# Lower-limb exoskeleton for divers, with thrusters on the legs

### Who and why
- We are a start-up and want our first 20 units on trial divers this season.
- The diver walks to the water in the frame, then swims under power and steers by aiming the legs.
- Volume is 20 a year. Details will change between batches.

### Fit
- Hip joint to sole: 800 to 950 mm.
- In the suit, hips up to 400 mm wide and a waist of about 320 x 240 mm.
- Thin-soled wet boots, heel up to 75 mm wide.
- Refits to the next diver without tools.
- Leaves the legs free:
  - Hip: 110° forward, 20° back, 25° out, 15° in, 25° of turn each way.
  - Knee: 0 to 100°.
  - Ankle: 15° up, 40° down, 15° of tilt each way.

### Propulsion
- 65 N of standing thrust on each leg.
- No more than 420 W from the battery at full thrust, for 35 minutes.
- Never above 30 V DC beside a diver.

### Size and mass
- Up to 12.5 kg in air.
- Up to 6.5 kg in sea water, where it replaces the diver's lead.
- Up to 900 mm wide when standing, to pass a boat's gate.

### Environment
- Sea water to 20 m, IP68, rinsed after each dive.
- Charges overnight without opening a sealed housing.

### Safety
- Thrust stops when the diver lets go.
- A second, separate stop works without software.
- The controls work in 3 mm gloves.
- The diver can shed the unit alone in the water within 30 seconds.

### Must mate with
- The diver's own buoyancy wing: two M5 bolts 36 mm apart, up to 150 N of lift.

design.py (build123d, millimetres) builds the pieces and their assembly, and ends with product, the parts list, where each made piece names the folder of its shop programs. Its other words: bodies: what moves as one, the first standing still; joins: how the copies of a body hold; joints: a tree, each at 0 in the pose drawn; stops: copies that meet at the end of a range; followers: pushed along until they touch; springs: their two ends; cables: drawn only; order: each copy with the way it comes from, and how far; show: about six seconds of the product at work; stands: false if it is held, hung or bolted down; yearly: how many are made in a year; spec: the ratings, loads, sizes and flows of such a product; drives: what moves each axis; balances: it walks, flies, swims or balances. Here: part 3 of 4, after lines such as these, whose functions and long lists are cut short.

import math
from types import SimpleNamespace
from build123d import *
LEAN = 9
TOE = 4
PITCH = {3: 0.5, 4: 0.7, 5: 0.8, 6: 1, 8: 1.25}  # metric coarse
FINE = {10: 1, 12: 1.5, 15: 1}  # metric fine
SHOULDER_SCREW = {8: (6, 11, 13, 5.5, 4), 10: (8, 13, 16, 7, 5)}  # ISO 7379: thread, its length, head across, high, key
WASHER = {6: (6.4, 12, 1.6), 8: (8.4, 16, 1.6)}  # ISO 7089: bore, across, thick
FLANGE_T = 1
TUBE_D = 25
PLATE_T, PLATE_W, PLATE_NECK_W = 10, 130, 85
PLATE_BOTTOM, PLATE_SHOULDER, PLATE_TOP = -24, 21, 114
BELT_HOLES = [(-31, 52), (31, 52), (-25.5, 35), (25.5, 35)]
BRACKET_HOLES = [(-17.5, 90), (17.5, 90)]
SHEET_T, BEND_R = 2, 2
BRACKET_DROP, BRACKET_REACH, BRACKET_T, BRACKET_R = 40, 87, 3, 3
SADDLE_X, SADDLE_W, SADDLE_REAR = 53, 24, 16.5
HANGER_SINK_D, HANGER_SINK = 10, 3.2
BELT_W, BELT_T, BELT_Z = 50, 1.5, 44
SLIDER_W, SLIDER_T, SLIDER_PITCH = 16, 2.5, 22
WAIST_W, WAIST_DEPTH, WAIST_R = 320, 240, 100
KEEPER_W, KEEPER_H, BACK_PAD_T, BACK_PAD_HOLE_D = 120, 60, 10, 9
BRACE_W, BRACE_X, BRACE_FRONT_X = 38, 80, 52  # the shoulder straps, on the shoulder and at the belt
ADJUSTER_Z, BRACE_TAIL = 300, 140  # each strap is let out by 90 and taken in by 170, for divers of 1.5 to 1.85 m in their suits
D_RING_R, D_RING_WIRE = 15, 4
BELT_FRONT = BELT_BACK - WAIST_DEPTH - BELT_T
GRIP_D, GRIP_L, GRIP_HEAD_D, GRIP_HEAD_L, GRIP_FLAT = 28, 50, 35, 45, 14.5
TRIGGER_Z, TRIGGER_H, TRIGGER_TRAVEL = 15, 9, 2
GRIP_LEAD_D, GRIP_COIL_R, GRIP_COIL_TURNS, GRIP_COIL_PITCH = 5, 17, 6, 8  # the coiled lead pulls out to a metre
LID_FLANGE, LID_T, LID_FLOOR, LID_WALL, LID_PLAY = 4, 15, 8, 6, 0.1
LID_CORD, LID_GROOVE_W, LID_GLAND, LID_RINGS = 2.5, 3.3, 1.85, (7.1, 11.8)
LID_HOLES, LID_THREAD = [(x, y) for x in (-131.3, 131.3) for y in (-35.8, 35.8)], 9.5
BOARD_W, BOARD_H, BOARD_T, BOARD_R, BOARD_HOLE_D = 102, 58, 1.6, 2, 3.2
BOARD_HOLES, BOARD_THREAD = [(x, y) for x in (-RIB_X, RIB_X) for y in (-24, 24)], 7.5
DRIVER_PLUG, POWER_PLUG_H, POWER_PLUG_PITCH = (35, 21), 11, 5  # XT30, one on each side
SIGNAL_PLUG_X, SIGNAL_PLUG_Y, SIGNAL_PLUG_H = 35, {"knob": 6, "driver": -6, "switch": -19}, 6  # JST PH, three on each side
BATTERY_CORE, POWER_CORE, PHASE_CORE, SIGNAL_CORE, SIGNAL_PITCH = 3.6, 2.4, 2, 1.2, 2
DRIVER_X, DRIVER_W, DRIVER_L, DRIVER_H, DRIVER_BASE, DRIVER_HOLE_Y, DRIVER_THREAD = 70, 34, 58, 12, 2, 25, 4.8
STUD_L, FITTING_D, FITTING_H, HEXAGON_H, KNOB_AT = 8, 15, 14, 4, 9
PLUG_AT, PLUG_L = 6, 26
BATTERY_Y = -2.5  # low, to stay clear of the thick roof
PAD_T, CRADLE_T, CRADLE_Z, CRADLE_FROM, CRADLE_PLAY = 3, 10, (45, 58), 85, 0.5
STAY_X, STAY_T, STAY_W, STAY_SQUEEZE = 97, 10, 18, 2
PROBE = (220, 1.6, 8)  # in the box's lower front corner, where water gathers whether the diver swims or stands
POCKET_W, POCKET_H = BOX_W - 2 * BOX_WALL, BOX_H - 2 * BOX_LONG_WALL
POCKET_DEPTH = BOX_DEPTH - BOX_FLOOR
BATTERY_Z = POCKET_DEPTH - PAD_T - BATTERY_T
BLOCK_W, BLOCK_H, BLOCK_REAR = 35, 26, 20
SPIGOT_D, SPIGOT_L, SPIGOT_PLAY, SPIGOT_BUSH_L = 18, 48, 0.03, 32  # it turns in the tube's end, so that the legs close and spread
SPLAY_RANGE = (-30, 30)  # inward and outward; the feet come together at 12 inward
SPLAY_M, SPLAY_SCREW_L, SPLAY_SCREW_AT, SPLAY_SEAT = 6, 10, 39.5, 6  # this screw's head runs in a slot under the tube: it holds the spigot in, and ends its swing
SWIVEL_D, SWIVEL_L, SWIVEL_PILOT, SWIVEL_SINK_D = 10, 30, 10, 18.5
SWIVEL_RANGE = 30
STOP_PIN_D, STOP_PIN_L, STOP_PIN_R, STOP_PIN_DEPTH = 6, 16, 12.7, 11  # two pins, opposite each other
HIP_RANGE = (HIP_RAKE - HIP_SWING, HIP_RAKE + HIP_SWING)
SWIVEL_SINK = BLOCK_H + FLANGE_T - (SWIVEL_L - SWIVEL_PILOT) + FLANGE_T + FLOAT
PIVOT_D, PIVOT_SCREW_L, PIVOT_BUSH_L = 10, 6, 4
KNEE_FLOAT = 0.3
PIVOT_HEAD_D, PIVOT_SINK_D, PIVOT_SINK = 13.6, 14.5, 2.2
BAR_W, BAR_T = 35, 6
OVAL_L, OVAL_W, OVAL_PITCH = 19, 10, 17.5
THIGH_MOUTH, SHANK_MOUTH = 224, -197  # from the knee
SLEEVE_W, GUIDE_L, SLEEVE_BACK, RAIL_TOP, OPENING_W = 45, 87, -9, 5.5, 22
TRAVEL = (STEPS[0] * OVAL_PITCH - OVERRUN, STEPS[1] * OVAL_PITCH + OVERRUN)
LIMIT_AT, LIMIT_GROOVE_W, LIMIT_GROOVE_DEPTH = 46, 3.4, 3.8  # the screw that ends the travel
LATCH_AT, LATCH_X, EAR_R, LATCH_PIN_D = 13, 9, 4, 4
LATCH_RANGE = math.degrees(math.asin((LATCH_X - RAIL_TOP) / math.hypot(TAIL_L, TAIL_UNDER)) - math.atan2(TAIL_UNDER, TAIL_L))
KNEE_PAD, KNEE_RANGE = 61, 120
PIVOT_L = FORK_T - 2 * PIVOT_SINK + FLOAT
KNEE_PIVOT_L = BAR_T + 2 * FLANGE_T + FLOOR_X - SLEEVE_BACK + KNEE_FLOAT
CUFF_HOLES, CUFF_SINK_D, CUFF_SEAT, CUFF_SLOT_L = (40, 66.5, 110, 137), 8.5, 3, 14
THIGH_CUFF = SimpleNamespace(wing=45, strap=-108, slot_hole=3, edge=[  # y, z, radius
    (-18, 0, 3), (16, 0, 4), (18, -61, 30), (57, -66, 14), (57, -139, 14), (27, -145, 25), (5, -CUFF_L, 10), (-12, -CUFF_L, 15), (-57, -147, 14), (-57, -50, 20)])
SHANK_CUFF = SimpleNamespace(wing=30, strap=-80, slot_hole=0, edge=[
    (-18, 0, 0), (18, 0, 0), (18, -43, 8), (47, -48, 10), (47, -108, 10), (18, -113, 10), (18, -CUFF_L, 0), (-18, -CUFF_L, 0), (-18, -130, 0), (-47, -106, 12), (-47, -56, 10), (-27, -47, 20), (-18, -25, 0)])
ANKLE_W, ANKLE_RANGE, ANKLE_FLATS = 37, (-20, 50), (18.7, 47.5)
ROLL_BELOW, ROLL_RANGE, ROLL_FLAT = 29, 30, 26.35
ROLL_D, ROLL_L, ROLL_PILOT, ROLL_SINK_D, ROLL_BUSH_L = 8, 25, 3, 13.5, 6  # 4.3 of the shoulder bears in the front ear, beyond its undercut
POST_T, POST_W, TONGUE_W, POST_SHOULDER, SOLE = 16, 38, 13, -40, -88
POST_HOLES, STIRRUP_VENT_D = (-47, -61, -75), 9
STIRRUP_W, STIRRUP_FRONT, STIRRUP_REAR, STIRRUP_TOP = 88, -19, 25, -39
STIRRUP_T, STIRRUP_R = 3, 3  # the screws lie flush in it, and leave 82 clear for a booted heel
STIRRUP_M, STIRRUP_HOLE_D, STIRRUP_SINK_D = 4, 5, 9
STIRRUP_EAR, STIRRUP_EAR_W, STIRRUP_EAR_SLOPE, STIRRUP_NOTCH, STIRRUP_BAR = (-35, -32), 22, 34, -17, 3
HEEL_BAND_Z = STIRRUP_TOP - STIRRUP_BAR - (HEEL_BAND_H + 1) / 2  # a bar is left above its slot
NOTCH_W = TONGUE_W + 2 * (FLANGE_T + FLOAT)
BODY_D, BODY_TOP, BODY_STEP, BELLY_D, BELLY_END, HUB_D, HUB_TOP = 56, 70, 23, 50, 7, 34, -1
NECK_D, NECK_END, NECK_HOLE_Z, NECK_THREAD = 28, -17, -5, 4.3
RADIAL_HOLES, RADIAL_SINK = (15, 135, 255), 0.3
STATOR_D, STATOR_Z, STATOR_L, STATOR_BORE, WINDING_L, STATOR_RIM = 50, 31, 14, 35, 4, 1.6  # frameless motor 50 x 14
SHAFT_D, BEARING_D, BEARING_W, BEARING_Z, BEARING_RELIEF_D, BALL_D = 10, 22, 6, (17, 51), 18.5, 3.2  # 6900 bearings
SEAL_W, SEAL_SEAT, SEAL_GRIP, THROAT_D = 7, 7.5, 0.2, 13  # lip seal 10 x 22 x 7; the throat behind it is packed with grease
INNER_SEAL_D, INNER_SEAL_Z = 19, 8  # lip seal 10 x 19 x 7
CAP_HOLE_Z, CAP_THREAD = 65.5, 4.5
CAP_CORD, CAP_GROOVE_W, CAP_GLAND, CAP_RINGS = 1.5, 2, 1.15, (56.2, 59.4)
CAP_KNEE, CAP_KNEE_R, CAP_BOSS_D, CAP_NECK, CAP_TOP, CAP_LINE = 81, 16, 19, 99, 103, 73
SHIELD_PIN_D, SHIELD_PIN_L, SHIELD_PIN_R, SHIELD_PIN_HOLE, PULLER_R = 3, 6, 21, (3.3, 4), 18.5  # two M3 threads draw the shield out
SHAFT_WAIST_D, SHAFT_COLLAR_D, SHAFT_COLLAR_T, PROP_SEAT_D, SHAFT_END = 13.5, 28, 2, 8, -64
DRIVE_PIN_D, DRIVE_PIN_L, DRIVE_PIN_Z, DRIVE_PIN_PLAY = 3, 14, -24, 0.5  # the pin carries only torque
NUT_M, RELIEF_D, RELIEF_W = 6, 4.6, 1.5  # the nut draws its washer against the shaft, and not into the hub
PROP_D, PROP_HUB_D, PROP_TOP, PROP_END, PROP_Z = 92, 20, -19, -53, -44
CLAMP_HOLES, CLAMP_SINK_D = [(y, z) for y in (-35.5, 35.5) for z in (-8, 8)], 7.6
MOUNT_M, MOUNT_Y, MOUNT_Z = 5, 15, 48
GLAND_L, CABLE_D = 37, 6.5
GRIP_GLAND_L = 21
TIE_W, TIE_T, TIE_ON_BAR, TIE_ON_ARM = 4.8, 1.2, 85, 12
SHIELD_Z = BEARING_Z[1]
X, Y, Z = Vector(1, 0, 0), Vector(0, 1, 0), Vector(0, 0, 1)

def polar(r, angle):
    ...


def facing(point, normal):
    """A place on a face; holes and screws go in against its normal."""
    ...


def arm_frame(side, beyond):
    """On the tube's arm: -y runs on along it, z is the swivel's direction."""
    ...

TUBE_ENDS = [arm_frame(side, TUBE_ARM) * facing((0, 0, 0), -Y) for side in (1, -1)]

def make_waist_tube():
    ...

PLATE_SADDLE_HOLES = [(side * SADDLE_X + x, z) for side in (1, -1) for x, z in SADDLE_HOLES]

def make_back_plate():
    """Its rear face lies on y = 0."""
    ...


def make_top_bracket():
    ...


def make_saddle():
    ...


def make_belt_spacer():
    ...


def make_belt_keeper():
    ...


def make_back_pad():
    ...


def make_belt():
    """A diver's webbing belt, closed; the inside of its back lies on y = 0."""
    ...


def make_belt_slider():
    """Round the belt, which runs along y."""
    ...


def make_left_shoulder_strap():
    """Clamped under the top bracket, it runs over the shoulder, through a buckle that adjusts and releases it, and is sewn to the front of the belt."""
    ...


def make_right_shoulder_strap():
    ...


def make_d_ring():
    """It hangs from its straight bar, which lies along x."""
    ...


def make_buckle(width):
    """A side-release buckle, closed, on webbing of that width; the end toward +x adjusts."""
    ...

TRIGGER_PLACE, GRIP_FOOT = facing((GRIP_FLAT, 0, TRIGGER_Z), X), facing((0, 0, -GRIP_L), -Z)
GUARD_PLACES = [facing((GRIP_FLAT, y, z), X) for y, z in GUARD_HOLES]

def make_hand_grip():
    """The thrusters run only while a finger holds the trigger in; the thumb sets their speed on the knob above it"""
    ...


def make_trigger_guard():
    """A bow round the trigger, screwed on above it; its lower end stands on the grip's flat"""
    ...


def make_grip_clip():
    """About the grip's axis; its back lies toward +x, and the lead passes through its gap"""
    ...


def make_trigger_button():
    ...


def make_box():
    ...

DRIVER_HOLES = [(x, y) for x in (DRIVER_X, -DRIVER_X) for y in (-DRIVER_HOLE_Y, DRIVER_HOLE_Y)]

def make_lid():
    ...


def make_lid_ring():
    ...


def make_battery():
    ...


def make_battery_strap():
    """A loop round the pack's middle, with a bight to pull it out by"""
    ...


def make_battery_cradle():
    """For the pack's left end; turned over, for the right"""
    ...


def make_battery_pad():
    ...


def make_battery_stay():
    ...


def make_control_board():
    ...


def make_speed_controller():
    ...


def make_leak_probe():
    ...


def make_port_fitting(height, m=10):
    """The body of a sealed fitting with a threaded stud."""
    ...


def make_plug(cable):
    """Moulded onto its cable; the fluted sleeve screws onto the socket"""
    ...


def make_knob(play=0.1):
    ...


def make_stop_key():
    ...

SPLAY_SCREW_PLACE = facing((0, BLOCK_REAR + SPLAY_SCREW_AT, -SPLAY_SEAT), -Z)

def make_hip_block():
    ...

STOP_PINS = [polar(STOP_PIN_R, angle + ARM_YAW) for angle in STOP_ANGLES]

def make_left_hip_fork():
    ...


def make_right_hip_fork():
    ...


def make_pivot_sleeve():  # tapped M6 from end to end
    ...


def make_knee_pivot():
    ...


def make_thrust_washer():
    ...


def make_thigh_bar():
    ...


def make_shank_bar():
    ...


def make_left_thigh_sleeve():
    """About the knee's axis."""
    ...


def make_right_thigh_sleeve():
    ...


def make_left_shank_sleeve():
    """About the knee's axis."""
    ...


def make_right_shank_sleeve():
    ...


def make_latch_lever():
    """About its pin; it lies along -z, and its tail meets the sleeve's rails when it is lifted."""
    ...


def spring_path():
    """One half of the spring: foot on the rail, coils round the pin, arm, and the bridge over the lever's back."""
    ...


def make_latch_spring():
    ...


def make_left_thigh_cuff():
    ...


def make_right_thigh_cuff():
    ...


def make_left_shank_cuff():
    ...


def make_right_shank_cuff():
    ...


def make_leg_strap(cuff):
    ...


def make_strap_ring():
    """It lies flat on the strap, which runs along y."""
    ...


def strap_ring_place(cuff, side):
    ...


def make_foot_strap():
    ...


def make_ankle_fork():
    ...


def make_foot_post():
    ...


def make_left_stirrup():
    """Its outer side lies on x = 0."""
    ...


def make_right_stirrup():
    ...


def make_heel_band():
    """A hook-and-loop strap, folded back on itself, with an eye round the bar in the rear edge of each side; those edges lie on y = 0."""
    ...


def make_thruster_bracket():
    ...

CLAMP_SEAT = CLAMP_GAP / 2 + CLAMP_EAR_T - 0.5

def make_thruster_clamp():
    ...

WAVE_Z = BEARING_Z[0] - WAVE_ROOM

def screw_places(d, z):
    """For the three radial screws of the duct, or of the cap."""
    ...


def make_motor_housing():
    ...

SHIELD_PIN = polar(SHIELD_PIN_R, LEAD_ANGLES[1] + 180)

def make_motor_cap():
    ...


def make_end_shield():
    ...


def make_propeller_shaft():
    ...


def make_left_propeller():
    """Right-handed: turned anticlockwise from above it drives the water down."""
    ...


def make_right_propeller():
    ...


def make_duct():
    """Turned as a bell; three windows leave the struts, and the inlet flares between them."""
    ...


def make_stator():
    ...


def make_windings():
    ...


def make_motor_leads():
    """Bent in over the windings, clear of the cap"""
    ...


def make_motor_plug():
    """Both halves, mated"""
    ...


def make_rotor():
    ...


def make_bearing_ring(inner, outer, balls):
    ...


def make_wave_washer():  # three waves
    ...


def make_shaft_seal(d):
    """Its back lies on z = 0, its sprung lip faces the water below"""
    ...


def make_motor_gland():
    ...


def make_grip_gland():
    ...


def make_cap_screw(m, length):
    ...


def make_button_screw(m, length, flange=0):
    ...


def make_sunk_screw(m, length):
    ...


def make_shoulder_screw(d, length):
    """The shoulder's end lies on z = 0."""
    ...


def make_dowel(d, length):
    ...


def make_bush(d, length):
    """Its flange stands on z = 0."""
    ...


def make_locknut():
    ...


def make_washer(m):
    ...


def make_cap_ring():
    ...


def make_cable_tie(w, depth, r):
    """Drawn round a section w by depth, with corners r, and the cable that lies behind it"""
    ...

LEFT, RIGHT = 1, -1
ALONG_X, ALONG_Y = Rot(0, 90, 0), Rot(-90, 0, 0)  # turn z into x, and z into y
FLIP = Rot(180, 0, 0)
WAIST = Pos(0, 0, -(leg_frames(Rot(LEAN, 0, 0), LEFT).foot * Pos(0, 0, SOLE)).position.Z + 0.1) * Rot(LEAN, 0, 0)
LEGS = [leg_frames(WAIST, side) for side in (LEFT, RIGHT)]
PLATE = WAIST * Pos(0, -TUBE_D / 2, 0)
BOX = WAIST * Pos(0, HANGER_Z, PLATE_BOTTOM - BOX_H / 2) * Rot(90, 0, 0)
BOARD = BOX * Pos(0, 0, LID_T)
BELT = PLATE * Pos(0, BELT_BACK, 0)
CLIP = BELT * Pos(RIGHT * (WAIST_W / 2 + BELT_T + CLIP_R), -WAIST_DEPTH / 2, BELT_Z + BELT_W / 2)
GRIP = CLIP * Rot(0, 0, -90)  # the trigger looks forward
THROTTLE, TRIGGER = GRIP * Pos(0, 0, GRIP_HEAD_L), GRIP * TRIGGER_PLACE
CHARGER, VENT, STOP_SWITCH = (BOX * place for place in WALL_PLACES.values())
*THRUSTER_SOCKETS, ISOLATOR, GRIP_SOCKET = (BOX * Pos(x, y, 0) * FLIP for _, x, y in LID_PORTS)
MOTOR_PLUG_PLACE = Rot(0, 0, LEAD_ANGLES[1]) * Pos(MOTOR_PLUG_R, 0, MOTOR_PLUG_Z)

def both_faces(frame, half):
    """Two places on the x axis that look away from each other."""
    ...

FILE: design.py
def knee_faces(leg):
    outer = BAR_T / 2 + FLANGE_T + KNEE_FLOAT
    return [leg.knee * Pos(leg.side * outer, 0, 0) * leg.out, leg.knee * Pos(leg.side * (outer - KNEE_PIVOT_L), 0, 0) * leg.into]


if __name__ == "__main__":
    left, right = LEGS
    saddle, cradle, stay, driver, lid_ring = make_saddle(), make_battery_cradle(), make_battery_stay(), make_speed_controller(), make_lid_ring()

    hip_block, thigh_bar, shank_bar, ankle_fork, foot_post = make_hip_block(), make_thigh_bar(), make_shank_bar(), make_ankle_fork(), make_foot_post()
    pivot_sleeve, knee_pivot, thrust_washer, lever, spring = make_pivot_sleeve(), make_knee_pivot(), make_thrust_washer(), make_latch_lever(), make_latch_spring()
    heel_band, bracket, clamp, housing, cap, shield = make_heel_band(), make_thruster_bracket(), make_thruster_clamp(), make_motor_housing(), make_motor_cap(), make_end_shield()
    shaft, duct, stator, windings, leads, rotor = make_propeller_shaft(), make_duct(), make_stator(), make_windings(), make_motor_leads(), make_rotor()
    inner_ring, outer_ring = make_bearing_ring(SHAFT_D, 13.8, balls=False), make_bearing_ring(13.9, BEARING_D, balls=True)
    shaft_seal, inner_seal, cap_ring, gland, motor_plug = make_shaft_seal(BEARING_D), make_shaft_seal(INNER_SEAL_D), make_cap_ring(), make_motor_gland(), make_motor_plug()
    knob, switch_body, thruster_socket, thruster_plug = make_knob(), make_port_fitting(FITTING_H), make_port_fitting(FITTING_H, 12), make_plug(CABLE_D)
    spacer, d_ring, slider, adjuster, shield_pin = make_belt_spacer(), make_d_ring(), make_belt_slider(), make_buckle(BRACE_W), make_dowel(SHIELD_PIN_D, SHIELD_PIN_L)
    thigh_strap, shank_strap, foot_strap, strap_ring = make_leg_strap(THIGH_CUFF), make_leg_strap(SHANK_CUFF), make_foot_strap(), make_strap_ring()
    tube_tie, bar_tie = make_cable_tie(TUBE_D, TUBE_D, TUBE_D / 2), make_cable_tie(BAR_T, BAR_W, 0)
    pivot_bush, swivel_bush, roll_bush, spigot_bush = make_bush(PIVOT_D, PIVOT_BUSH_L), make_bush(SWIVEL_D, 7), make_bush(ROLL_D, ROLL_BUSH_L), make_bush(SPIGOT_D, SPIGOT_BUSH_L)
    swivel_screw, roll_screw, pivot_screw = make_shoulder_screw(SWIVEL_D, SWIVEL_L), make_shoulder_screw(ROLL_D, ROLL_L), make_button_screw(6, PIVOT_SCREW_L, PIVOT_HEAD_D)
    stop_pin, latch_pin, drive_pin = make_dowel(STOP_PIN_D, STOP_PIN_L), make_dowel(LATCH_PIN_D, SLEEVE_W), make_dowel(DRIVE_PIN_D, DRIVE_PIN_L)
    m3x6, m3x8_button, m4x8, m4x12, m4x20, m5x12, m5x50 = (make_button_screw(*size) for size in ((3, 6), (3, 8), (4, 8), (4, 12), (4, 20), (5, 12), (5, 50)))
    splay_screw, stirrup_screw = make_cap_screw(SPLAY_M, SPLAY_SCREW_L), make_sunk_screw(STIRRUP_M, 16)
    m4x35, m4x14, m3x8, radial_screw, mount_screw = make_cap_screw(4, 35), make_cap_screw(4, 14), make_cap_screw(3, 8), make_sunk_screw(3, 6), make_sunk_screw(MOUNT_M, 20)
    nut, washer, hub_washer, wave_washer = make_locknut(), make_washer(NUT_M), make_washer(PROP_SEAT_D), make_wave_washer()
    assembly = Compound(children=[
        WAIST * make_waist_tube(),  # Waist tube-1
        PLATE * make_back_plate(),  # Back plate-1
        PLATE * Pos(0, BELT_T, 0) * make_top_bracket(),  # Top bracket-1
        *[PLATE * facing((x, BELT_T + BRACKET_T, z), Y) * m5x12 for x, z in BRACKET_HOLES],  # Bracket screw
        *[PLATE * facing((x, -PLATE_T, z), -Y) * spacer for x, z in BELT_HOLES],  # Belt spacer
        *[PLATE * facing((x, 0, z), Y) * m4x20 for x, z in BELT_HOLES],  # Spacer screw
        BELT * make_belt(),  # Belt-1
        BELT * Pos(0, -WAIST_DEPTH, BELT_Z) * make_buckle(BELT_W),  # Buckle-1
        *[BELT * Pos(LEFT * (WAIST_W + BELT_T) / 2, (way * SLIDER_PITCH - WAIST_DEPTH) / 2, BELT_Z) * slider for way in (1, -1)],  # Belt slider
        BELT * Pos(0, -SHEET_T, 0) * make_belt_keeper(),  # Belt keeper-1
        *[BELT * facing((x, -SHEET_T, z), -Y) * m4x12 for x, z in BELT_HOLES],  # Belt screw
        BELT * Pos(0, -SHEET_T - BACK_PAD_T, 0) * make_back_pad(),  # Back pad-1
        PLATE * make_left_shoulder_strap(),  # Left shoulder strap-1
        PLATE * make_right_shoulder_strap(),  # Right shoulder strap-1
        *[PLATE * Pos(leg.side * BRACE_FRONT_X, BELT_FRONT, ADJUSTER_Z) * ALONG_X * adjuster for leg in LEGS],  # Shoulder buckle
        *[PLATE * Pos(leg.side * BRACE_FRONT_X, BELT_FRONT - BELT_T - D_RING_WIRE / 2, BELT_Z + BELT_W) * d_ring for leg in LEGS],  # D-ring
        CLIP * make_grip_clip(),  # Grip clip-1
        GRIP * make_hand_grip(),  # Hand grip-1
        GRIP * GRIP_FOOT * make_grip_gland(),  # Grip gland-1
        THROTTLE * switch_body,  # Throttle-1
        THROTTLE * Pos(0, 0, KNOB_AT) * knob,  # Throttle knob-1
        TRIGGER * make_port_fitting(TRIGGER_H),  # Trigger-1
        TRIGGER * Pos(0, 0, HEXAGON_H + TRIGGER_TRAVEL) * make_trigger_button(),  # Trigger button-1
        GRIP * make_trigger_guard(),  # Trigger guard-1
        *[GRIP * place * Pos(0, 0, SHEET_T) * m3x8_button for place in GUARD_PLACES],  # Guard screw
        *[WAIST * Pos(leg.side * SADDLE_X, 0, 0) * saddle for leg in LEGS],  # Saddle
        *[WAIST * facing((x, SADDLE_REAR, z), Y) * m4x35 for x, z in PLATE_SADDLE_HOLES],  # Saddle screw
        *[WAIST * Pos(leg.side * SADDLE_X, 0, PLATE_SHOULDER - HANGER_SINK) * m5x50 for leg in LEGS],  # Hanger screw
        BOX * make_box(),  # Box-1
        BOX * make_lid(),  # Lid-1
        *[BOX * Pos(0, 0, z) * lid_ring for z in LID_RINGS],  # Lid O-ring
        *[BOX * Pos(x, y, 0) * FLIP * m4x12 for x, y in LID_HOLES],  # Lid screw
        BOX * Pos(0, BATTERY_Y, BATTERY_Z) * make_battery(),  # Battery-1
        BOX * Pos(0, BATTERY_Y, POCKET_DEPTH - PAD_T) * make_battery_pad(),  # Battery pad-1
        BOX * Pos(0, BATTERY_Y, BATTERY_Z) * make_battery_strap(),  # Battery strap-1
        *[BOX * place * cradle for z in CRADLE_Z for place in (Pos(0, 0, z), Pos(0, 0, z + CRADLE_T) * Rot(0, 180, 0))],  # Battery cradle
        *[BOX * Pos(leg.side * STAY_X, 0, LID_FLOOR) * stay for leg in LEGS],  # Battery stay
        BOARD * make_control_board(),  # Control board-1
        *[BOARD * Pos(x, y, BOARD_T) * m3x8 for x, y in BOARD_HOLES],  # Board screw
        *[BOX * Pos(leg.side * DRIVER_X, 0, LID_FLOOR) * driver for leg in LEGS],  # Speed controller
        *[BOX * Pos(x, y, LID_FLOOR + DRIVER_BASE) * m3x6 for x, y in DRIVER_HOLES],  # Controller screw
        BOX * Pos(0, (PROBE[1] - POCKET_H) / 2, POCKET_DEPTH - PROBE[2]) * make_leak_probe(),  # Leak probe-1
        *[place * thruster_socket for place in THRUSTER_SOCKETS],  # Thruster socket
        *[place * Pos(0, 0, PLUG_AT) * thruster_plug for place in THRUSTER_SOCKETS],  # Thruster plug
        GRIP_SOCKET * switch_body,  # Grip socket-1
        GRIP_SOCKET * Pos(0, 0, PLUG_AT) * make_plug(GRIP_LEAD_D),  # Grip plug-1
        CHARGER * switch_body,  # Charging socket-1
        CHARGER * Pos(0, 0, KNOB_AT) * make_knob(play=0),  # Charging cap-1
        VENT * make_port_fitting(8),  # Vent plug-1
        ISOLATOR * switch_body,  # Isolator-1
        ISOLATOR * Pos(0, 0, KNOB_AT) * knob,  # Isolator knob-1
        STOP_SWITCH * switch_body,  # Stop switch-1
        STOP_SWITCH * Pos(0, 0, KNOB_AT) * make_stop_key(),  # Stop key-1
        *[leg.block * hip_block for leg in LEGS],  # Hip block
        *[WAIST * place * spigot_bush for place in TUBE_ENDS],  # Spigot bush
        *[leg.block * SPLAY_SCREW_PLACE * splay_screw for leg in LEGS],  # Spigot screw
        *[leg.block * place * swivel_bush for leg in LEGS for place in (Pos(0, 0, BLOCK_H / 2 - SWIVEL_SINK), Pos(0, 0, -BLOCK_H / 2) * FLIP)],  # Swivel bush
        *[leg.fork * Pos(0, 0, -SWIVEL_PILOT) * swivel_screw for leg in LEGS],  # Swivel screw
        *[leg.fork * Pos(leg.side * x, y, -STOP_PIN_DEPTH) * stop_pin for leg in LEGS for x, y in STOP_PINS],  # Stop pin
        left.fork * make_left_hip_fork(),  # Left hip fork-1
        right.fork * make_right_hip_fork(),  # Right hip fork-1
        *[place * pivot_bush for leg in LEGS for axis in (leg.hip, leg.knee, leg.ankle) for place in both_faces(axis, BAR_T / 2)],  # Pivot bush
        *[axis * Pos(leg.side * PIVOT_L / 2, 0, 0) * leg.into * pivot_sleeve for leg in LEGS for axis in (leg.hip, leg.ankle)],  # Pivot sleeve
        *[knee_faces(leg)[1] * FLIP * knee_pivot for leg in LEGS],  # Knee pivot
        *[place * pivot_screw for leg in LEGS for place in (*both_faces(leg.hip, PIVOT_L / 2), *knee_faces(leg), *both_faces(leg.ankle, PIVOT_L / 2))],  # Pivot screw
        *[leg.knee * Pos(-leg.side * BAR_T / 2, 0, 0) * leg.into * thrust_washer for leg in LEGS],  # Thrust washer
        *[leg.hip * thigh_bar for leg in LEGS],  # Thigh bar
        *[leg.ankle * shank_bar for leg in LEGS],  # Shank bar
        left.knee * make_left_thigh_sleeve(),  # Left thigh sleeve-1
        right.knee * make_right_thigh_sleeve(),  # Right thigh sleeve-1
        left.shank * make_left_shank_sleeve(),  # Left shank sleeve-1
        right.shank * make_right_shank_sleeve(),  # Right shank sleeve-1
        *[place * ALONG_Y * m3x8_button for leg in LEGS for place in (leg.knee * Pos(0, SLEEVE_W / 2, THIGH_MOUTH - LIMIT_AT), leg.shank * Pos(0, SLEEVE_W / 2, SHANK_MOUTH + LIMIT_AT))],  # Limit screw
        *[latch * lever for leg in LEGS for latch in leg.latches],  # Latch lever
        *[latch * spring for leg in LEGS for latch in leg.latches],  # Latch spring
        *[latch * Pos(0, -SLEEVE_W / 2, 0) * ALONG_Y * latch_pin for leg in LEGS for latch in leg.latches],  # Latch pin
        left.cuffs[0] * make_left_thigh_cuff(),  # Left thigh cuff-1
        right.cuffs[0] * make_right_thigh_cuff(),  # Right thigh cuff-1
        left.cuffs[1] * make_left_shank_cuff(),  # Left shank cuff-1
        right.cuffs[1] * make_right_shank_cuff(),  # Right shank cuff-1
        *[cuff * Pos(-leg.side * CUFF_SEAT, 0, -at) * leg.into * m4x8 for leg in LEGS for cuff in leg.cuffs for at in CUFF_HOLES],  # Cuff screw
        *[leg.straps[0] * thigh_strap for leg in LEGS],  # Thigh strap
        *[leg.straps[1] * shank_strap for leg in LEGS],  # Shank strap
        *[leg.straps[0] * strap_ring_place(THIGH_CUFF, leg.side) * strap_ring for leg in LEGS],  # Thigh strap ring
        *[leg.straps[1] * strap_ring_place(SHANK_CUFF, leg.side) * strap_ring for leg in LEGS],  # Shank strap ring
        *[leg.ankle * ankle_fork for leg in LEGS],  # Ankle fork
        *[leg.ankle * facing((0, NOTCH_W / 2 + ROLL_PILOT, -ROLL_BELOW), -Y) * roll_screw for leg in LEGS],  # Roll screw
        *[leg.foot * facing((0, way * TONGUE_W / 2, -ROLL_BELOW), Y * way) * roll_bush for leg in LEGS for way in (1, -1)],  # Roll bush
        *[leg.foot * foot_post for leg in LEGS],  # Foot post
        left.stirrup * make_left_stirrup(),  # Left stirrup-1
        right.stirrup * make_right_stirrup(),  # Right stirrup-1
        *[leg.stirrup * Pos(-leg.side * STIRRUP_W / 2, STIRRUP_REAR, HEEL_BAND_Z) * heel_band for leg in LEGS],  # Heel band
        *[leg.stirrup * Pos(-leg.side * STIRRUP_T, 0, z) * leg.into * stirrup_screw for leg in LEGS for z in POST_HOLES],  # Stirrup screw
        *[leg.stirrup * Pos(-leg.side * STIRRUP_W / 2, *STIRRUP_EAR) * Rot(STIRRUP_EAR_SLOPE + 90, 0, 0) * Rot(0, 0, -90) * foot_strap for leg in LEGS],  # Foot strap
        *[leg.clamp * bracket for leg in LEGS],  # Thruster bracket
        *[leg.knee * Pos(leg.side * SLEEVE_BACK, y, MOUNT_Z) * leg.into * mount_screw for leg in LEGS for y in (-MOUNT_Y, MOUNT_Y)],  # Mount screw
        *[leg.clamp * clamp for leg in LEGS],  # Thruster clamp
        *[leg.clamp * Pos(CLAMP_SEAT, y, z) * ALONG_X * m4x14 for leg in LEGS for y, z in CLAMP_HOLES],  # Clamp screw
        *[leg.thruster * housing for leg in LEGS],  # Motor housing
        *[leg.thruster * cap for leg in LEGS],  # Motor cap
        *[leg.thruster * place * Pos(0, 0, -RADIAL_SINK) * radial_screw for leg in LEGS for place in screw_places(BODY_D, CAP_HOLE_Z)],  # Cap screw
        *[leg.thruster * Pos(0, 0, z) * cap_ring for leg in LEGS for z in CAP_RINGS],  # Cap O-ring
        *[leg.thruster * Pos(0, 0, CAP_TOP) * gland for leg in LEGS],  # Motor gland
        *[leg.thruster * shield for leg in LEGS],  # End shield
        *[leg.thruster * Pos(*SHIELD_PIN, SHIELD_Z) * shield_pin for leg in LEGS],  # Shield pin
        *[leg.thruster * Pos(0, 0, STATOR_Z) * stator for leg in LEGS],  # Stator
        *[leg.thruster * Pos(0, 0, STATOR_Z) * windings for leg in LEGS],  # Windings
        *[leg.thruster * Pos(0, 0, STATOR_Z) * leads for leg in LEGS],  # Motor leads
        *[leg.thruster * MOTOR_PLUG_PLACE * motor_plug for leg in LEGS],  # Motor plug
        *[leg.thruster * Pos(0, 0, STATOR_Z) * rotor for leg in LEGS],  # Rotor
        *[leg.thruster * shaft for leg in LEGS],  # Propeller shaft
        *[leg.thruster * Pos(0, 0, z) * inner_ring for leg in LEGS for z in BEARING_Z],  # Bearing inner ring
        *[leg.thruster * Pos(0, 0, z) * outer_ring for leg in LEGS for z in BEARING_Z],  # Bearing outer ring
        *[leg.thruster * Pos(0, 0, WAVE_Z) * wave_washer for leg in LEGS],  # Wave washer
        *[leg.thruster * Pos(0, 0, NECK_END + SEAL_SEAT) * shaft_seal for leg in LEGS],  # Shaft seal
        *[leg.thruster * Pos(0, 0, INNER_SEAL_Z + SEAL_W) * inner_seal for leg in LEGS],  # Inner seal
        *[leg.thruster * duct for leg in LEGS],  # Duct
        *[leg.thruster * place * Pos(0, 0, -RADIAL_SINK) * radial_screw for leg in LEGS for place in screw_places(HUB_D, NECK_HOLE_Z)],  # Duct screw
        *[leg.thruster * Pos(0, 0, PROP_TOP) * hub_washer for leg in LEGS],  # Hub washer
        *[leg.thruster * Pos(-DRIVE_PIN_L / 2, 0, DRIVE_PIN_Z) * ALONG_X * drive_pin for leg in LEGS],  # Drive pin
        left.thruster * make_left_propeller(),  # Left propeller-1
        right.thruster * make_right_propeller(),  # Right propeller-1
        *[leg.thruster * Pos(0, 0, PROP_END) * FLIP * washer for leg in LEGS],  # Propeller washer
        *[leg.thruster * Pos(0, 0, PROP_END - WASHER[NUT_M][2]) * FLIP * nut for leg in LEGS],  # Propeller nut
        *[WAIST * arm_frame(leg.side, TIE_ON_ARM) * Rot(-90, 0, 0) * tube_tie for leg in LEGS],  # Tube tie
        *[leg.hip * Pos(0, 0, -TIE_ON_BAR) * bar_tie for leg in LEGS],  # Bar tie
    ])


# ================================================================ product
def made(folder, material, finish, **more):
    return {"folder": folder, "material": material, "finish": finish, **more}


def fastener(name, **more):
    return {"bought": name, "material": "stainless steel 316", "finish": "stainless steel", **more}


def thread(m, start, end, male=True):
    return {"male": male, "d": m, "pitch": FINE.get(m) or PITCH[m], "from": [0, 0, start], "to": [0, 0, end]}


def fitting(name, grams, m=10, length=STUD_L, material="stainless steel 316", finish="stainless steel"):
    return {"bought": name, "material": material, "finish": finish, "grams": grams, "threads": [thread(m, 0, -length)]}


def socket(name, grams, m=10):
    return fitting(name, grams, m) | {"threads": [thread(m, 0, -STUD_L), thread(FITTING_D, FITTING_H, PLUG_AT)]}


def plug(name):
    return {"bought": name, "material": "rubber CR", "finish": "black rubber", "grams": 14, "threads": [thread(FITTING_D, 0, FITTING_H - PLUG_AT, male=False)]}


def cap_of(name, grams=4, finish="black plastic"):
    return {"bought": name, "material": "acetal (POM)", "finish": finish, "grams": grams}


def bush(size):
    return {"bought": f"flanged plain bush {size}, plastic, for use under water, 75 MPa", "material": "PPS-GF40 with solid lubricant", "finish": "dark grey plastic"}


def webbing(name, grams, finish):
    return {"bought": name, "material": "fabric", "finish": finish, "grams": grams}


def shoulder(d, length):
    m, reach = SHOULDER_SCREW[d][:2]
    return fastener(f"shoulder screw {d} x {length}, M{m}, ISO 7379, 17-4 PH, with thread lock patch", material="stainless steel 17-4 PH", threads=[thread(m, 0, -reach)])


ALLOY, SHEET_ALLOY, STAINLESS = "aluminium 6061-T6", "aluminium 5052-H32", "stainless steel 316"
GREY, DARK, BLACK = "#8b8896 anodised aluminium", "#4c4c52 anodised aluminium", "#3c3c40 plastic"
MOTOR = "frameless torque motor 50 x 14, bore 26, 0.42 N m, wound for 22 V 9.6 A"
HARNESS = "diving harness: belt 50 x 1200 with side-release buckle and two sliders, and two shoulder straps 38, each with a D-ring and an adjustable side-release buckle, 260 of range"
THIGH_STRAP, SHANK_STRAP = "hook-and-loop strap 25 x 600, with ring and flat pull loop", "hook-and-loop strap 25 x 450, with ring and flat pull loop"
SEALED = "with O-ring, IP68 10 bar"  # the working depth is 20 m, and the housings are proved at 3 bar
GLAND = "cable gland M12 x 1.5 with sealing ring, cable 3.5 to 7 mm, IP68 5 bar"
ISOLATOR_NAME = f"sealed rotary switch M10 x 1, 30 V 5 A, {SEALED}"
THROTTLE_NAME = f"sealed Hall-effect potentiometer M10 x 1, 5 V, output 0.5 to 4.5 V, with friction knob, {SEALED}"
TRIGGER_NAME = f"momentary push button M10 x 1: two separate reeds (one makes, one breaks) 30 V 0.1 A, flooded cap with 4 N return spring, 5 V ring lamp, {SEALED}"
STOP_NAME = f"stop switch M10 x 1: reed 100 V 1 A, with magnet key on a wrist cord, {SEALED}"

PIECES = {
    "Waist tube": made("waist_tube", "aluminium 6061-T4", GREY),
    "Back plate": made("back_plate", ALLOY, GREY),
    "Top bracket": made("top_bracket", SHEET_ALLOY, GREY),
    "Belt keeper": made("belt_keeper", SHEET_ALLOY, GREY),
    "Belt spacer": made("belt_spacer", ALLOY, GREY),
    "Back pad": made("back_pad", "foam", "black foam"),
    "Hand grip": made("hand_grip", ALLOY, DARK),
    "Trigger guard": made("trigger_guard", SHEET_ALLOY, DARK),
    "Saddle": made("saddle", ALLOY, GREY),
    "Box": made("box", ALLOY, GREY),
    "Lid": made("lid", ALLOY, GREY),
    "Battery pad": made("battery_pad", "foam", "dark grey foam"),
    "Battery cradle": made("battery_cradle", "foam", "dark grey foam"),
    "Battery stay": made("battery_stay", "rubber EPDM", "black rubber"),
    "Control board": made("control_board", "FR4", "green"),
    "Hip block": made("hip_block", ALLOY, GREY),
    "Pivot sleeve": made("pivot_sleeve", STAINLESS, "stainless steel"),
    "Knee pivot": made("knee_pivot", STAINLESS, "stainless steel"),
    "Thrust washer": made("thrust_washer", "acetal (POM)", "black plastic"),
    "Thigh bar": made("thigh_bar", ALLOY, GREY),
    "Shank bar": made("shank_bar", ALLOY, GREY),
    "Latch lever": made("latch_lever", ALLOY, GREY),
    "Latch spring": made("latch_spring", "stainless spring steel 301", "stainless steel"),
    "Ankle fork": made("ankle_fork", ALLOY, GREY),
    "Foot post": made("foot_post", ALLOY, GREY),
    "Thruster bracket": made("thruster_bracket", ALLOY, DARK),
    "Thruster clamp": made("thruster_clamp", ALLOY, DARK),
    "Motor housing": made("motor_housing", ALLOY, DARK),
    "Motor cap": made("motor_cap", ALLOY, DARK),
    "End shield": made("end_shield", ALLOY, "aluminium"),
    "Propeller shaft": made("propeller_shaft", STAINLESS, "stainless steel"),
    "Duct": made("duct", ALLOY, "#3c3c40 anodised aluminium"),
    **{f"{leg.Name} {name}": made(f"{leg.name}_{name.replace(' ', '_')}", material, finish) for leg in LEGS for name, material, finish in (
        ("hip fork", ALLOY, GREY), ("thigh sleeve", ALLOY, GREY), ("shank sleeve", ALLOY, GREY), ("thigh cuff", "ASA", "#56545c plastic"), ("shank cuff", "ASA", "#56545c plastic"),
        ("stirrup", SHEET_ALLOY, GREY), ("propeller", "resin", "#6a6a70 plastic"))},
    "Stator": {"bought": MOTOR, "material": "laminated silicon steel", "finish": "steel", "grams": 69.3},
    "Windings": {"bought": MOTOR, "material": "copper, potted", "finish": "copper", "grams": 43},
    "Motor leads": {"bought": MOTOR, "material": "copper wire in ptfe", "finish": "green", "grams": 0.69, "flexible": True},
    "Motor plug": {"bought": "keyed plug and socket, 3 poles, 15 A, 30 A peak", "material": "pa66", "finish": "yellow plastic", "grams": 3},
    "Rotor": {"bought": MOTOR, "material": "steel ring with neodymium magnets", "finish": "nickel", "grams": 48.8},
    "Bearing inner ring": {"bought": "BEARING 6900"},
    "Bearing outer ring": {"bought": "BEARING 6900"},
    "Wave washer": {"bought": "wave spring washer for a 22 mm bearing, 21.6 x 17.8 x 0.3, free height 2.06, 35 N/mm", "material": "spring steel", "finish": "bright steel", "grams": 0.28, "flexible": True},
    "Shaft seal": {"bought": "rotary shaft seal 10 x 22 x 7, pressure type BABSL, 10 bar, FKM, stainless spring", "material": "rubber FKM", "finish": "black rubber", "grams": 4.5},
    "Inner seal": {"bought": "rotary shaft seal 10 x 19 x 7, type A, FKM, stainless spring", "material": "rubber FKM", "finish": "black rubber", "grams": 3},
    "Cap O-ring": {"bought": "O-ring 47 x 1.5, NBR", "material": "rubber NBR", "finish": "black rubber"},
    "Lid O-ring": {"bought": "O-ring 195 x 2.5, NBR, 50 Shore A", "material": "rubber NBR", "finish": "black rubber"},
    "Motor gland": fitting(f"{GLAND}, with bend relief", 6, 12, 7, "pa66", BLACK),
    "Grip gland": fitting(GLAND, 4, 12, 7, "pa66", BLACK),
    "Thruster socket": socket(f"underwater bulkhead socket M12 x 1.5, keyed, 3 poles, 15 A, 30 A peak, {SEALED}", 24, 12),
    "Thruster plug": plug("underwater plug, keyed, 3 poles, 15 A, 30 A peak, 10 bar, on a screened polyurethane cable 3 x 1.5 mm2"),
    "Grip socket": socket(f"underwater bulkhead socket M10 x 1, keyed, 6 poles, 2 A, {SEALED}", 20),
    "Grip plug": plug("underwater plug, keyed, 6 poles, 2 A, 10 bar, on a coiled polyurethane lead 6 x 0.25 mm2"),
    "Vent plug": fitting(f"pressure relief and vacuum test plug M10 x 1, {SEALED}", 14),
    "Charging socket": socket(f"underwater bulkhead socket M10 x 1, keyed, 2 poles, 30 V 5 A, with leads 2 x 0.5 mm2, {SEALED}", 20),
    "Charging cap": cap_of("sealing cap M15 x 1 for a bulkhead socket, with O-ring, 10 bar") | {"threads": [thread(FITTING_D, 0, FITTING_H - KNOB_AT, male=False)]},
    "Isolator": fitting(ISOLATOR_NAME, 18),
    "Isolator knob": cap_of(ISOLATOR_NAME),
    "Throttle": fitting(THROTTLE_NAME, 18),
    "Throttle knob": cap_of(THROTTLE_NAME),
    "Trigger": fitting(TRIGGER_NAME, 14),
    "Trigger button": cap_of(TRIGGER_NAME, 2, "yellow plastic"),
    "Stop switch": fitting(STOP_NAME, 18),
    "Stop key": cap_of(STOP_NAME, 8, "red plastic"),
    "Battery": {"bought": "lithium polymer battery pack 6S, 22.2 V 16 Ah, 40 A, with protection and balancing board, thermistor, and one XT60 socket for load and charge", "material": "lithium cells",
                "finish": "blue plastic", "grams": 1960},
    "Battery strap": webbing("webbing loop 20 x 250", 5, "yellow fabric"),
    "Speed controller": {"bought": "sensorless brushless speed controller 12 to 30 V 30 A, input limited to 15 A, aluminium base, 8 W loss", "material": "aluminium", "finish": "black plastic", "grams": 55},
    "Leak probe": {"bought": "leak probe, self-adhesive sensing strip 220 x 8, 5 V", "material": "FR4", "finish": "yellow plastic", "grams": 4},
    "Belt": webbing(HARNESS, 80, "black fabric"),
    "Buckle": cap_of(HARNESS, 20),
    "Shoulder buckle": cap_of(HARNESS, 14),
    "Belt slider": cap_of(HARNESS, 3),
    **{f"{leg.Name} shoulder strap": webbing(HARNESS, 50, "black fabric") for leg in LEGS},
    "D-ring": {"bought": HARNESS, "material": STAINLESS, "finish": "stainless steel", "grams": 9},
    "Grip clip": {"bought": "sew-on spring clip for a 28 mm handle", "material": "acetal (POM)", "finish": "black plastic", "flexible": True},
    "Thigh strap": webbing(THIGH_STRAP, 20, "#c9ced2 fabric"),
    "Thigh strap ring": cap_of(THIGH_STRAP, 0.7, "#c9ced2 plastic"),
    "Shank strap": webbing(SHANK_STRAP, 15, "#39406e fabric"),
    "Shank strap ring": cap_of(SHANK_STRAP, 0.7, "#39406e plastic"),
    "Heel band": webbing("hook-and-loop strap 10 x 200", 3, "#b4b4ba fabric"),
    "Foot strap": webbing("hook-and-loop strap 15 x 300, with flat pull loop", 6, "black fabric"),
    "Tube tie": {"bought": "cable tie 4.8 x 160, weatherproof nylon", "material": "pa66", "finish": "black plastic"},
    "Bar tie": {"bought": "cable tie 4.8 x 160, weatherproof nylon", "material": "pa66", "finish": "black plastic"},
    "Pivot bush": bush("10 x 12 x 4, flange 18"),
    "Swivel bush": bush("10 x 12 x 7, flange 18"),
    "Spigot bush": bush("18 x 20 x 32, flange 26"),
    "Roll bush": bush("8 x 10 x 6, flange 15"),
    "Swivel screw": shoulder(SWIVEL_D, SWIVEL_L),
    "Roll screw": shoulder(ROLL_D, ROLL_L),
    "Pivot screw": fastener("flanged button head screw M6 x 6, ISO 7380-2, A4, with thread lock patch", threads=[thread(6, 0, -PIVOT_SCREW_L)]),

    "Stop pin": fastener("grooved pin 6 x 16, ISO 8741, A4"),
    "Shield pin": fastener("grooved pin 3 x 6, ISO 8741, A4"),
    "Latch pin": fastener("grooved pin 4 x 45, ISO 8745, A4"),  # grooved at the end that goes in last
    "Drive pin": fastener("grooved pin 3 x 14, ISO 8742, A4"),
    **{name: fastener(size) for name, size in {  # every screw but the lid's goes in with medium thread lock, which also keeps the sea out of its thread
        "Bracket screw": "ISO7380 M5x12", "Spacer screw": "ISO7380 M4x20", "Stirrup screw": "ISO10642 M4x16", "Hanger screw": "ISO7380 M5x50", "Belt screw": "ISO7380 M4x12",
        "Lid screw": "ISO7380 M4x12", "Cuff screw": "ISO7380 M4x8", "Limit screw": "ISO7380 M3x8", "Controller screw": "ISO7380 M3x6", "Saddle screw": "ISO4762 M4x35",
        "Clamp screw": "ISO4762 M4x14", "Board screw": "ISO4762 M3x8", "Duct screw": "ISO10642 M3x6", "Cap screw": "ISO10642 M3x6", "Mount screw": "ISO10642 M5x20",
        "Spigot screw": "ISO4762 M6x10", "Guard screw": "ISO7380 M3x8", "Hub washer": "ISO7089 M8", "Propeller washer": "ISO7089 M6", "Propeller nut": "ISO7040 M6"}.items()},
}


def at(frame, x=0, y=0, z=0):
    return [round(v, 3) for v in (frame * Pos(x, y, z)).position]


def way(frame, direction):
    return [round(v, 6) for v in ((frame * Pos(Vector(direction).normalized())).position - frame.position)]


def every(name, count):
    return [f"{name}-{k + 1}" for k in range(count)]


def of(leg, name, count=1):
    """A leg's copies of a piece of which each leg has so many."""
    return every(name, 2 * count)[leg.index * count:][:count]


def leg_copies(leg):
    c = SimpleNamespace(**{key: of(leg, name)[0] for key, name in dict(
        block="Hip block", swivel_screw="Swivel screw", knee_pivot="Knee pivot", washer="Thrust washer", ankle_fork="Ankle fork", roll_screw="Roll screw",
        post="Foot post", heel_band="Heel band", foot_strap="Foot strap", bracket="Thruster bracket", clamp="Thruster clamp", housing="Motor housing", cap="Motor cap",
        gland="Motor gland", shield="End shield", stator="Stator", windings="Windings", leads="Motor leads", rotor="Rotor", shaft="Propeller shaft", seal="Shaft seal", wave="Wave washer", duct="Duct", drive_pin="Drive pin",
        shield_pin="Shield pin", plug="Motor plug", inner_seal="Inner seal", spigot_bush="Spigot bush", spigot_screw="Spigot screw",
        hub_washer="Hub washer", nut_washer="Propeller washer", nut="Propeller nut", tube_tie="Tube tie", bar_tie="Bar tie").items()})
    c.fork, c.stirrup, c.propeller = (f"{leg.Name} {name}-1" for name in ("hip fork", "stirrup", "propeller"))
    c.bushes, c.screws = ({joint: of(leg, name, 6)[2 * k:][:2] for k, joint in enumerate(("hip", "knee", "ankle"))} for name in ("Pivot bush", "Pivot screw"))
    c.hip_sleeve, c.ankle_sleeve = of(leg, "Pivot sleeve", 2)
    c.swivel_bushes, c.roll_bushes, c.inner_rings, c.outer_rings, c.cap_rings, c.mount_screws, c.stop_pins = (
        of(leg, name, 2) for name in ("Swivel bush", "Roll bush", "Bearing inner ring", "Bearing outer ring", "Cap O-ring", "Mount screw", "Stop pin"))
    c.stirrup_screws, c.duct_screws, c.cap_screws, c.clamp_screws = of(leg, "Stirrup screw", 3), of(leg, "Duct screw", 3), of(leg, "Cap screw", 3), of(leg, "Clamp screw", 4)
    c.thigh, c.shank = (SimpleNamespace(
        name=f"{leg.name} {link}", frame=leg.latches[k], bar=of(leg, f"{link.capitalize()} bar")[0], sleeve=f"{leg.Name} {link} sleeve-1", cuff=f"{leg.Name} {link} cuff-1",
        strap=of(leg, f"{link.capitalize()} strap")[0], ring=of(leg, f"{link.capitalize()} strap ring")[0], limit=of(leg, "Limit screw", 2)[k], lever=of(leg, "Latch lever", 2)[k], spring=of(leg, "Latch spring", 2)[k],
        pin=of(leg, "Latch pin", 2)[k], cuff_screws=of(leg, "Cuff screw", 8)[4 * k:][:4]) for k, link in enumerate(("thigh", "shank")))
    return c


def leg_bodies(leg):
    c, n = leg_copies(leg), leg.name
    thigh, shank = ([link.sleeve, link.cuff, link.strap, link.ring, link.limit, link.spring, link.pin, *link.cuff_screws] for link in (c.thigh, c.shank))
    thruster = [c.bracket, c.clamp, c.housing, c.cap, c.gland, c.shield, c.shield_pin, c.stator, c.windings, c.leads, c.plug, c.seal, c.inner_seal, c.wave, c.duct, *c.outer_rings, *c.cap_rings,
                *c.mount_screws, *c.clamp_screws, *c.cap_screws, *c.duct_screws]
    return {
        f"{n} hip block": [c.block, c.spigot_screw, *c.swivel_bushes],
        f"{n} hip": [c.fork, c.swivel_screw, *c.stop_pins, c.hip_sleeve, *c.screws["hip"]],
        f"{n} thigh bar": [c.thigh.bar, c.bar_tie, *c.bushes["hip"]],
        f"{n} thigh": [*thigh, *c.bushes["knee"], *thruster],
        f"{n} shank": [*shank, c.knee_pivot, c.washer, *c.screws["knee"]],
        f"{n} shank bar": [c.shank.bar, *c.bushes["ankle"]],
        f"{n} ankle": [c.ankle_fork, c.ankle_sleeve, c.roll_screw, *c.screws["ankle"]],
        f"{n} foot": [c.post, c.stirrup, c.heel_band, c.foot_strap, *c.roll_bushes, *c.stirrup_screws],
        f"{n} propeller": [c.shaft, c.rotor, c.drive_pin, c.hub_washer, c.propeller, c.nut_washer, c.nut, *c.inner_rings],
        **{f"{link.name} latch": [link.lever] for link in (c.thigh, c.shank)},
    }


def leg_joins(leg):
    """Stainless pins and sleeves go into the aluminium with a barrier paste, which keeps the sea out of the fit."""
    c = leg_copies(leg)
    pressed = {"Waist tube-1": [c.spigot_bush], c.block: c.swivel_bushes, c.fork: [*c.stop_pins, c.hip_sleeve], c.thigh.bar: c.bushes["hip"], c.thigh.sleeve: [*c.bushes["knee"], c.thigh.pin],
               c.shank.sleeve: [c.knee_pivot, c.shank.pin], c.shank.bar: c.bushes["ankle"], c.ankle_fork: [c.ankle_sleeve], c.post: c.roll_bushes,
               c.housing: [c.seal, c.inner_seal], c.shield: [c.shield_pin], c.shaft: [c.drive_pin, *c.inner_rings]}
    return [*[[part, seat, "press"] for seat, parts in pressed.items() for part in parts],
            [c.stator, c.housing, "glue"], [c.rotor, c.shaft, "glue"], [c.plug, c.leads, "solder"], [c.clamp, c.housing, "clamp"],
            [of(leg, "Saddle")[0], "Waist tube-1", "clamp"], [of(leg, "Battery stay")[0], "Lid-1", "glue"],
            [c.thigh.strap, c.thigh.cuff, "sew"], [c.shank.strap, c.shank.cuff, "sew"], [c.foot_strap, c.stirrup, "tie"], [c.heel_band, c.stirrup, "tie"],  # each strap is sewn round one bar; its other end folds back on its hooks
            [c.tube_tie, "Waist tube-1", "tie"], [c.bar_tie, c.thigh.bar, "tie"]]


def joint(name, kind, on, moves, frame, axis, limits=None, **more):
    return {"name": name, "type": kind, "on": on, "moves": moves, "at": at(frame), "axis": way(frame, axis), **({"range": [round(v, 2) for v in limits]} if limits else {}), **more}


def leg_axes(leg):
    """Each joint, with the copies that meet at the two ends of its range."""
    c, n = leg_copies(leg), leg.name
    axes = [  # nothing holds the six hinges: their load is the diver's own leg
        (joint(f"{n} splay", "hinge", "waist", f"{n} hip block", leg.block, -Y * leg.side, SPLAY_RANGE, holds_by="load"), [[c.spigot_screw, "Waist tube-1"]] * 2),
        (joint(f"{n} swivel", "hinge", f"{n} hip block", f"{n} hip", leg.fork, Z * leg.side, (-SWIVEL_RANGE - TOE, SWIVEL_RANGE - TOE), holds_by="load"), [[c.stop_pins[0], c.block]] * 2),
        (joint(f"{n} hip", "hinge", f"{n} hip", f"{n} thigh bar", leg.hip, -X, [a - LEAN for a in HIP_RANGE], holds_by="load"), [[c.thigh.bar, c.fork]] * 2),
        (joint(f"{n} knee", "hinge", f"{n} thigh", f"{n} shank", leg.knee, X, (0, KNEE_RANGE), holds_by="load"), [[c.shank.sleeve, c.thigh.sleeve]] * 2),
        (joint(f"{n} ankle", "hinge", f"{n} shank bar", f"{n} ankle", leg.ankle, X, ANKLE_RANGE, holds_by="load"), [[c.ankle_fork, c.shank.bar]] * 2),
        (joint(f"{n} roll", "hinge", f"{n} ankle", f"{n} foot", leg.ankle * Pos(0, 0, -ROLL_BELOW), Y, (-ROLL_RANGE - leg.roll, ROLL_RANGE - leg.roll), holds_by="load"), [[c.post, c.ankle_fork]] * 2),
        (joint(f"{n} propeller", "hinge", f"{n} thigh", f"{n} propeller", leg.thruster, Z * leg.side), []),
    ]
    for link, bodies, frame in ((c.thigh, (f"{n} thigh bar", f"{n} thigh"), leg.knee * Pos(0, 0, THIGH_MOUTH)), (c.shank, (f"{n} shank", f"{n} shank bar"), leg.shank * Pos(0, 0, SHANK_MOUTH))):
        latch = f"{link.name} latch"  # the length is set in seven steps, one oval apart, and between them it slides on to the next
        axes += [(joint(f"{link.name} length", "slide", *bodies, frame, -Z, TRAVEL, after={latch: round(LATCH_RANGE - 1)}, holds_by=[link.lever, link.bar]), [[link.limit, link.bar]] * 2),
                 (joint(latch, "hinge", link.name, latch, link.frame, -Y, (0, LATCH_RANGE)), [[link.lever, link.bar], [link.lever, link.sleeve]])]
    return axes


AXES = [axis for leg in LEGS for axis in leg_axes(leg)]
SPRING_TIPS = spring_path()[0] @ 0, spring_path()[-1] @ 1
MOTOR_RATED, MOTOR_PEAK, MOTOR_RPM, THRUST = 0.42, 1.2, 3800, 65


def put(copies, frame, direction, travel):
    return {"put": [copies] if isinstance(copies, str) else copies, "from": way(frame, direction), "travel": travel}


def group(name, first, *steps):
    return {"group": name, "steps": [{"put": [first]}, *steps]}


def in_place(copies, how):
    return {"put": copies, "in_place": how}


def from_both_sides(pair, frame, axis, travel):
    return [put(pair[0], frame, axis, travel), put(pair[1], frame, -axis, travel)]


def waist_order():
    return [
        {"put": ["Back plate-1"]}, put("Waist tube-1", WAIST, Z * -1, 60), put(every("Saddle", 2), WAIST, Y, 40), put(every("Saddle screw", 8), WAIST, Y, 45),
        put(every("Belt spacer", 4), WAIST, -Y, 20), put(every("Spacer screw", 4), WAIST, Y, 100),
        in_place(["Belt-1"], "threaded"), {"put": every("Belt slider", 2), "along": "Belt-1"}, put("Buckle-1", WAIST, -Y, 20),
        put("Belt keeper-1", WAIST, -Y, 20), put(every("Belt screw", 4), WAIST, -Y, 20), put("Back pad-1", WAIST, -Y, 20),
        in_place([f"{leg.Name} shoulder strap-1" for leg in LEGS], "threaded"), put([*every("D-ring", 2), *every("Shoulder buckle", 2)], WAIST, -Y, 20), put("Grip clip-1", WAIST, -X, 20),
        put("Top bracket-1", WAIST, Y, 20), put(every("Bracket screw", 2), WAIST, Y, 100),
        group("lid", "Lid-1", put([*every("Thruster socket", 2), "Grip socket-1"], BOX, -Z, 15), put(["Isolator-1", "Isolator knob-1"], BOX, -Z, 15),
              put(every("Speed controller", 2), BOX, Z, 20), put(every("Controller screw", 4), BOX, Z, 20), put("Control board-1", BOX, Z, 20), put(every("Board screw", 4), BOX, Z, 35),
              put(every("Battery stay", 2), BOX, Z, 40), put("Lid O-ring-1", BOX, Z, 45), put("Lid O-ring-2", BOX, Z, 45)),
        group("battery", "Battery-1", in_place(["Battery strap-1"], "tied")),
        group("box", "Box-1", put("Leak probe-1", BOX, -Z, 120), put("Battery pad-1", BOX, -Z, 120), put(["Stop switch-1", "Stop key-1"], BOX, -X, 15),
              put(["Charging socket-1", "Vent plug-1"], BOX, -X, 15), put("Charging cap-1", BOX, -X, 15),
              put(every("Battery cradle", 4)[2:], BOX, -Z, 80), put(every("Battery cradle", 2), BOX, -Z, 70), put("@battery", BOX, -Z, 120),
              put("@lid", BOX, -Z, 55), put(every("Lid screw", 4), BOX, -Z, 45)),
        put("@box", WAIST, -Z, 40), put(every("Hanger screw", 2), WAIST, Z, 150),
    ]


def grip_order():
    return [
        group("hand grip", "Hand grip-1", put(["Throttle-1", "Throttle knob-1"], GRIP, Z, 15), put(["Trigger-1", "Trigger button-1"], GRIP, X, 15),
              put("Trigger guard-1", GRIP, X, 20), put(every("Guard screw", 2), GRIP, X, 45), put("Grip gland-1", GRIP, -Z, 15)),
        put("@hand grip", GRIP, Z, GRIP_L + GRIP_GLAND_L + 5), put([*every("Thruster plug", 2), "Grip plug-1"], BOX, -Z, 15),
    ]


def thruster_order(leg):
    """The cable slides in its gland while the motor is plugged in and the cap goes on; the gland is tightened last."""
    c, f, n = leg_copies(leg), leg.thruster, leg.name
    lower, upper = zip(c.inner_rings, c.outer_rings)

    def radial(screws, d, z):
        return [put(screw, f * place, Z, 50) for screw, place in zip(screws, screw_places(d, z))]

    return [
        group(f"{n} rotor", c.shaft, put(c.rotor, f, Z, 35), put(list(upper), f, Z, 15), put(list(lower), f, -Z, 90)),
        group(f"{n} cap", c.cap, put(c.cap_rings[1], f, -Z, 15), put(c.cap_rings[0], f, -Z, 15), put(c.gland, f, Z, 15)),
        group(f"{n} shield", c.shield, put(c.shield_pin, f, Z, 15)),
        group(f"{n} thruster", c.housing, put(c.inner_seal, f, Z, 70), put(c.wave, f, Z, 65), put([c.stator, c.windings, c.leads], f, Z, 55), put(f"@{n} rotor", f, Z, 145),
              put(f"@{n} shield", f, Z, 35), put(c.plug, f, Z, 20), put(f"@{n} cap", f, Z, 30), *radial(c.cap_screws, BODY_D, CAP_HOLE_Z),
              put(c.seal, f, -Z, 65), put(c.duct, f, -Z, 75), *radial(c.duct_screws, HUB_D, NECK_HOLE_Z),
              put(c.hub_washer, f, -Z, 55), put(c.drive_pin, f, X, 70), put(c.propeller, f, -Z, 55), put(c.nut_washer, f, -Z, 20), put(c.nut, f, -Z, 20)),
    ]


def link_order(leg, link):
    """The bar slides into its sleeve, and the latch is pinned over it."""
    f = link.frame
    return [put(f"@{link.name} bar", f, Z, GUIDE_L + 3 * OVAL_PITCH), put(link.limit, leg.knee, Y, 15), put(link.lever, f, X, 20), put(link.spring, f, X, 20), put(link.pin, f, Y, SLEEVE_W + 5)]


def cuff_order(leg, link):
    inward = X * -leg.side
    return [put(link.cuff, leg.knee, inward, 30), put(link.cuff_screws, leg.knee, inward, 60), in_place([link.strap], "threaded"), put(link.ring, leg.knee, -Y, 20)]


def leg_order(leg):
    c, n, f, outward = leg_copies(leg), leg.name, leg.knee, X * leg.side
    return [
        *thruster_order(leg),
        group(f"{n} thigh bar", c.thigh.bar, *from_both_sides(c.bushes["hip"], f, X, 10)),
        group(f"{n} shank bar", c.shank.bar, *from_both_sides(c.bushes["ankle"], f, X, 10)),
        group(f"{n} foot", c.post, *from_both_sides(c.roll_bushes, leg.foot, Y, 25), put(c.stirrup, leg.foot, -outward, 20), put(c.stirrup_screws, leg.foot, -outward, 20),
              put(c.ankle_fork, leg.ankle, Z, 30), put(c.roll_screw, leg.ankle, -Y, 40)),
        group(f"{n} shank", c.shank.sleeve, put(c.knee_pivot, f, outward, 30), put(c.screws["knee"][1], f, -outward, 15), put(c.washer, f, outward, 20), *link_order(leg, c.shank),
              put(f"@{n} foot", f, -Z, 45), put(c.ankle_sleeve, f, outward, 30), *from_both_sides(c.screws["ankle"], f, X, 15)),
        group(f"{n} leg", c.thigh.sleeve, *from_both_sides(c.bushes["knee"], f, X, 20), *link_order(leg, c.thigh), put(c.bracket, f, outward, 20), put(c.mount_screws, f, -outward, 30),
              put(f"@{n} shank", f, -outward, 30), put(c.screws["knee"][0], f, outward, 15),
              put(f"@{n} thruster", f, outward, 80), put(c.clamp, f, outward, 60), put(c.clamp_screws, f, outward, 60), *cuff_order(leg, c.thigh), *cuff_order(leg, c.shank),
              in_place([c.foot_strap, c.heel_band], "threaded")),
        group(f"{n} fork", c.fork, put(c.stop_pins, leg.fork, Z, 15)),
        group(f"{n} hip", c.block, *from_both_sides(c.swivel_bushes, leg.block, Z, 20), put(f"@{n} fork", leg.block, -Z, 20), put(c.swivel_screw, leg.block, Z, 55)),
        put(c.spigot_bush, leg.block, -Y, SPIGOT_BUSH_L + 10), put(f"@{n} hip", leg.block, -Y, SPIGOT_L + 10), put(c.spigot_screw, leg.block, -Z, 25),
        put(f"@{n} leg", f, -Y, 60), put(c.hip_sleeve, f, outward, 30), *from_both_sides(c.screws["hip"], f, X, 15), in_place([c.tube_tie, c.bar_tie], "tied"),
    ]


def cable(d, finish, *stretches):
    """stretches: a body, a frame, and the points (with their directions) that the cable passes in that frame."""
    return {"d": d, "finish": finish, "through": [[body, at(frame, *point), way(frame, direction)] for body, frame, *points in stretches for point, direction in points]}


def jumper(d, finish, start, top, end):
    """In the box: up from one terminal, across at that height, and down to the other."""
    along = (Vector(*end[:2]) - Vector(*start[:2])).normalized()
    bends = [(*tuple(Vector(*p[:2]) + along * way * (3 * d + 1))[:2], top) for p, way in ((start, 1), (end, -1))]
    return cable(d, finish, ("waist", BOX, (start, Z), (bends[0], along), (bends[1], along), (end, -Z)))


def helix(centre, r, start, turns, pitch=0, way=1):
    """Points and directions round an axis along z, at each quarter of a turn."""
    angles = [start + way * 90 * k for k in range(round(4 * turns) + 1)]
    return [(tuple(Vector(centre) + Vector(*polar(r, a), pitch * k / 4)), (*polar(way * r, a + 90), pitch / math.tau)) for k, a in enumerate(angles)]


BOARD_TOP, DRIVER_TOP, LEAD_TOP, FEED_TOP = LID_T + BOARD_T, LID_FLOOR + DRIVER_H, 31, 35.8
POLES = (("red rubber", POWER_PLUG_PITCH / 2), ("black rubber", -POWER_PLUG_PITCH / 2))
PHASES = ("red rubber", "yellow rubber", "blue rubber")


def signal_plug(side, row, y):
    return side * SIGNAL_PLUG_X, SIGNAL_PLUG_Y[row] + y, BOARD_TOP + SIGNAL_PLUG_H


def cores(*colours):
    """The wires of one signal lead, each with its pin's place on the plug."""
    return [(f"{colour} rubber", (k - (len(colours) - 1) / 2) * SIGNAL_PITCH) for k, colour in enumerate(colours)]
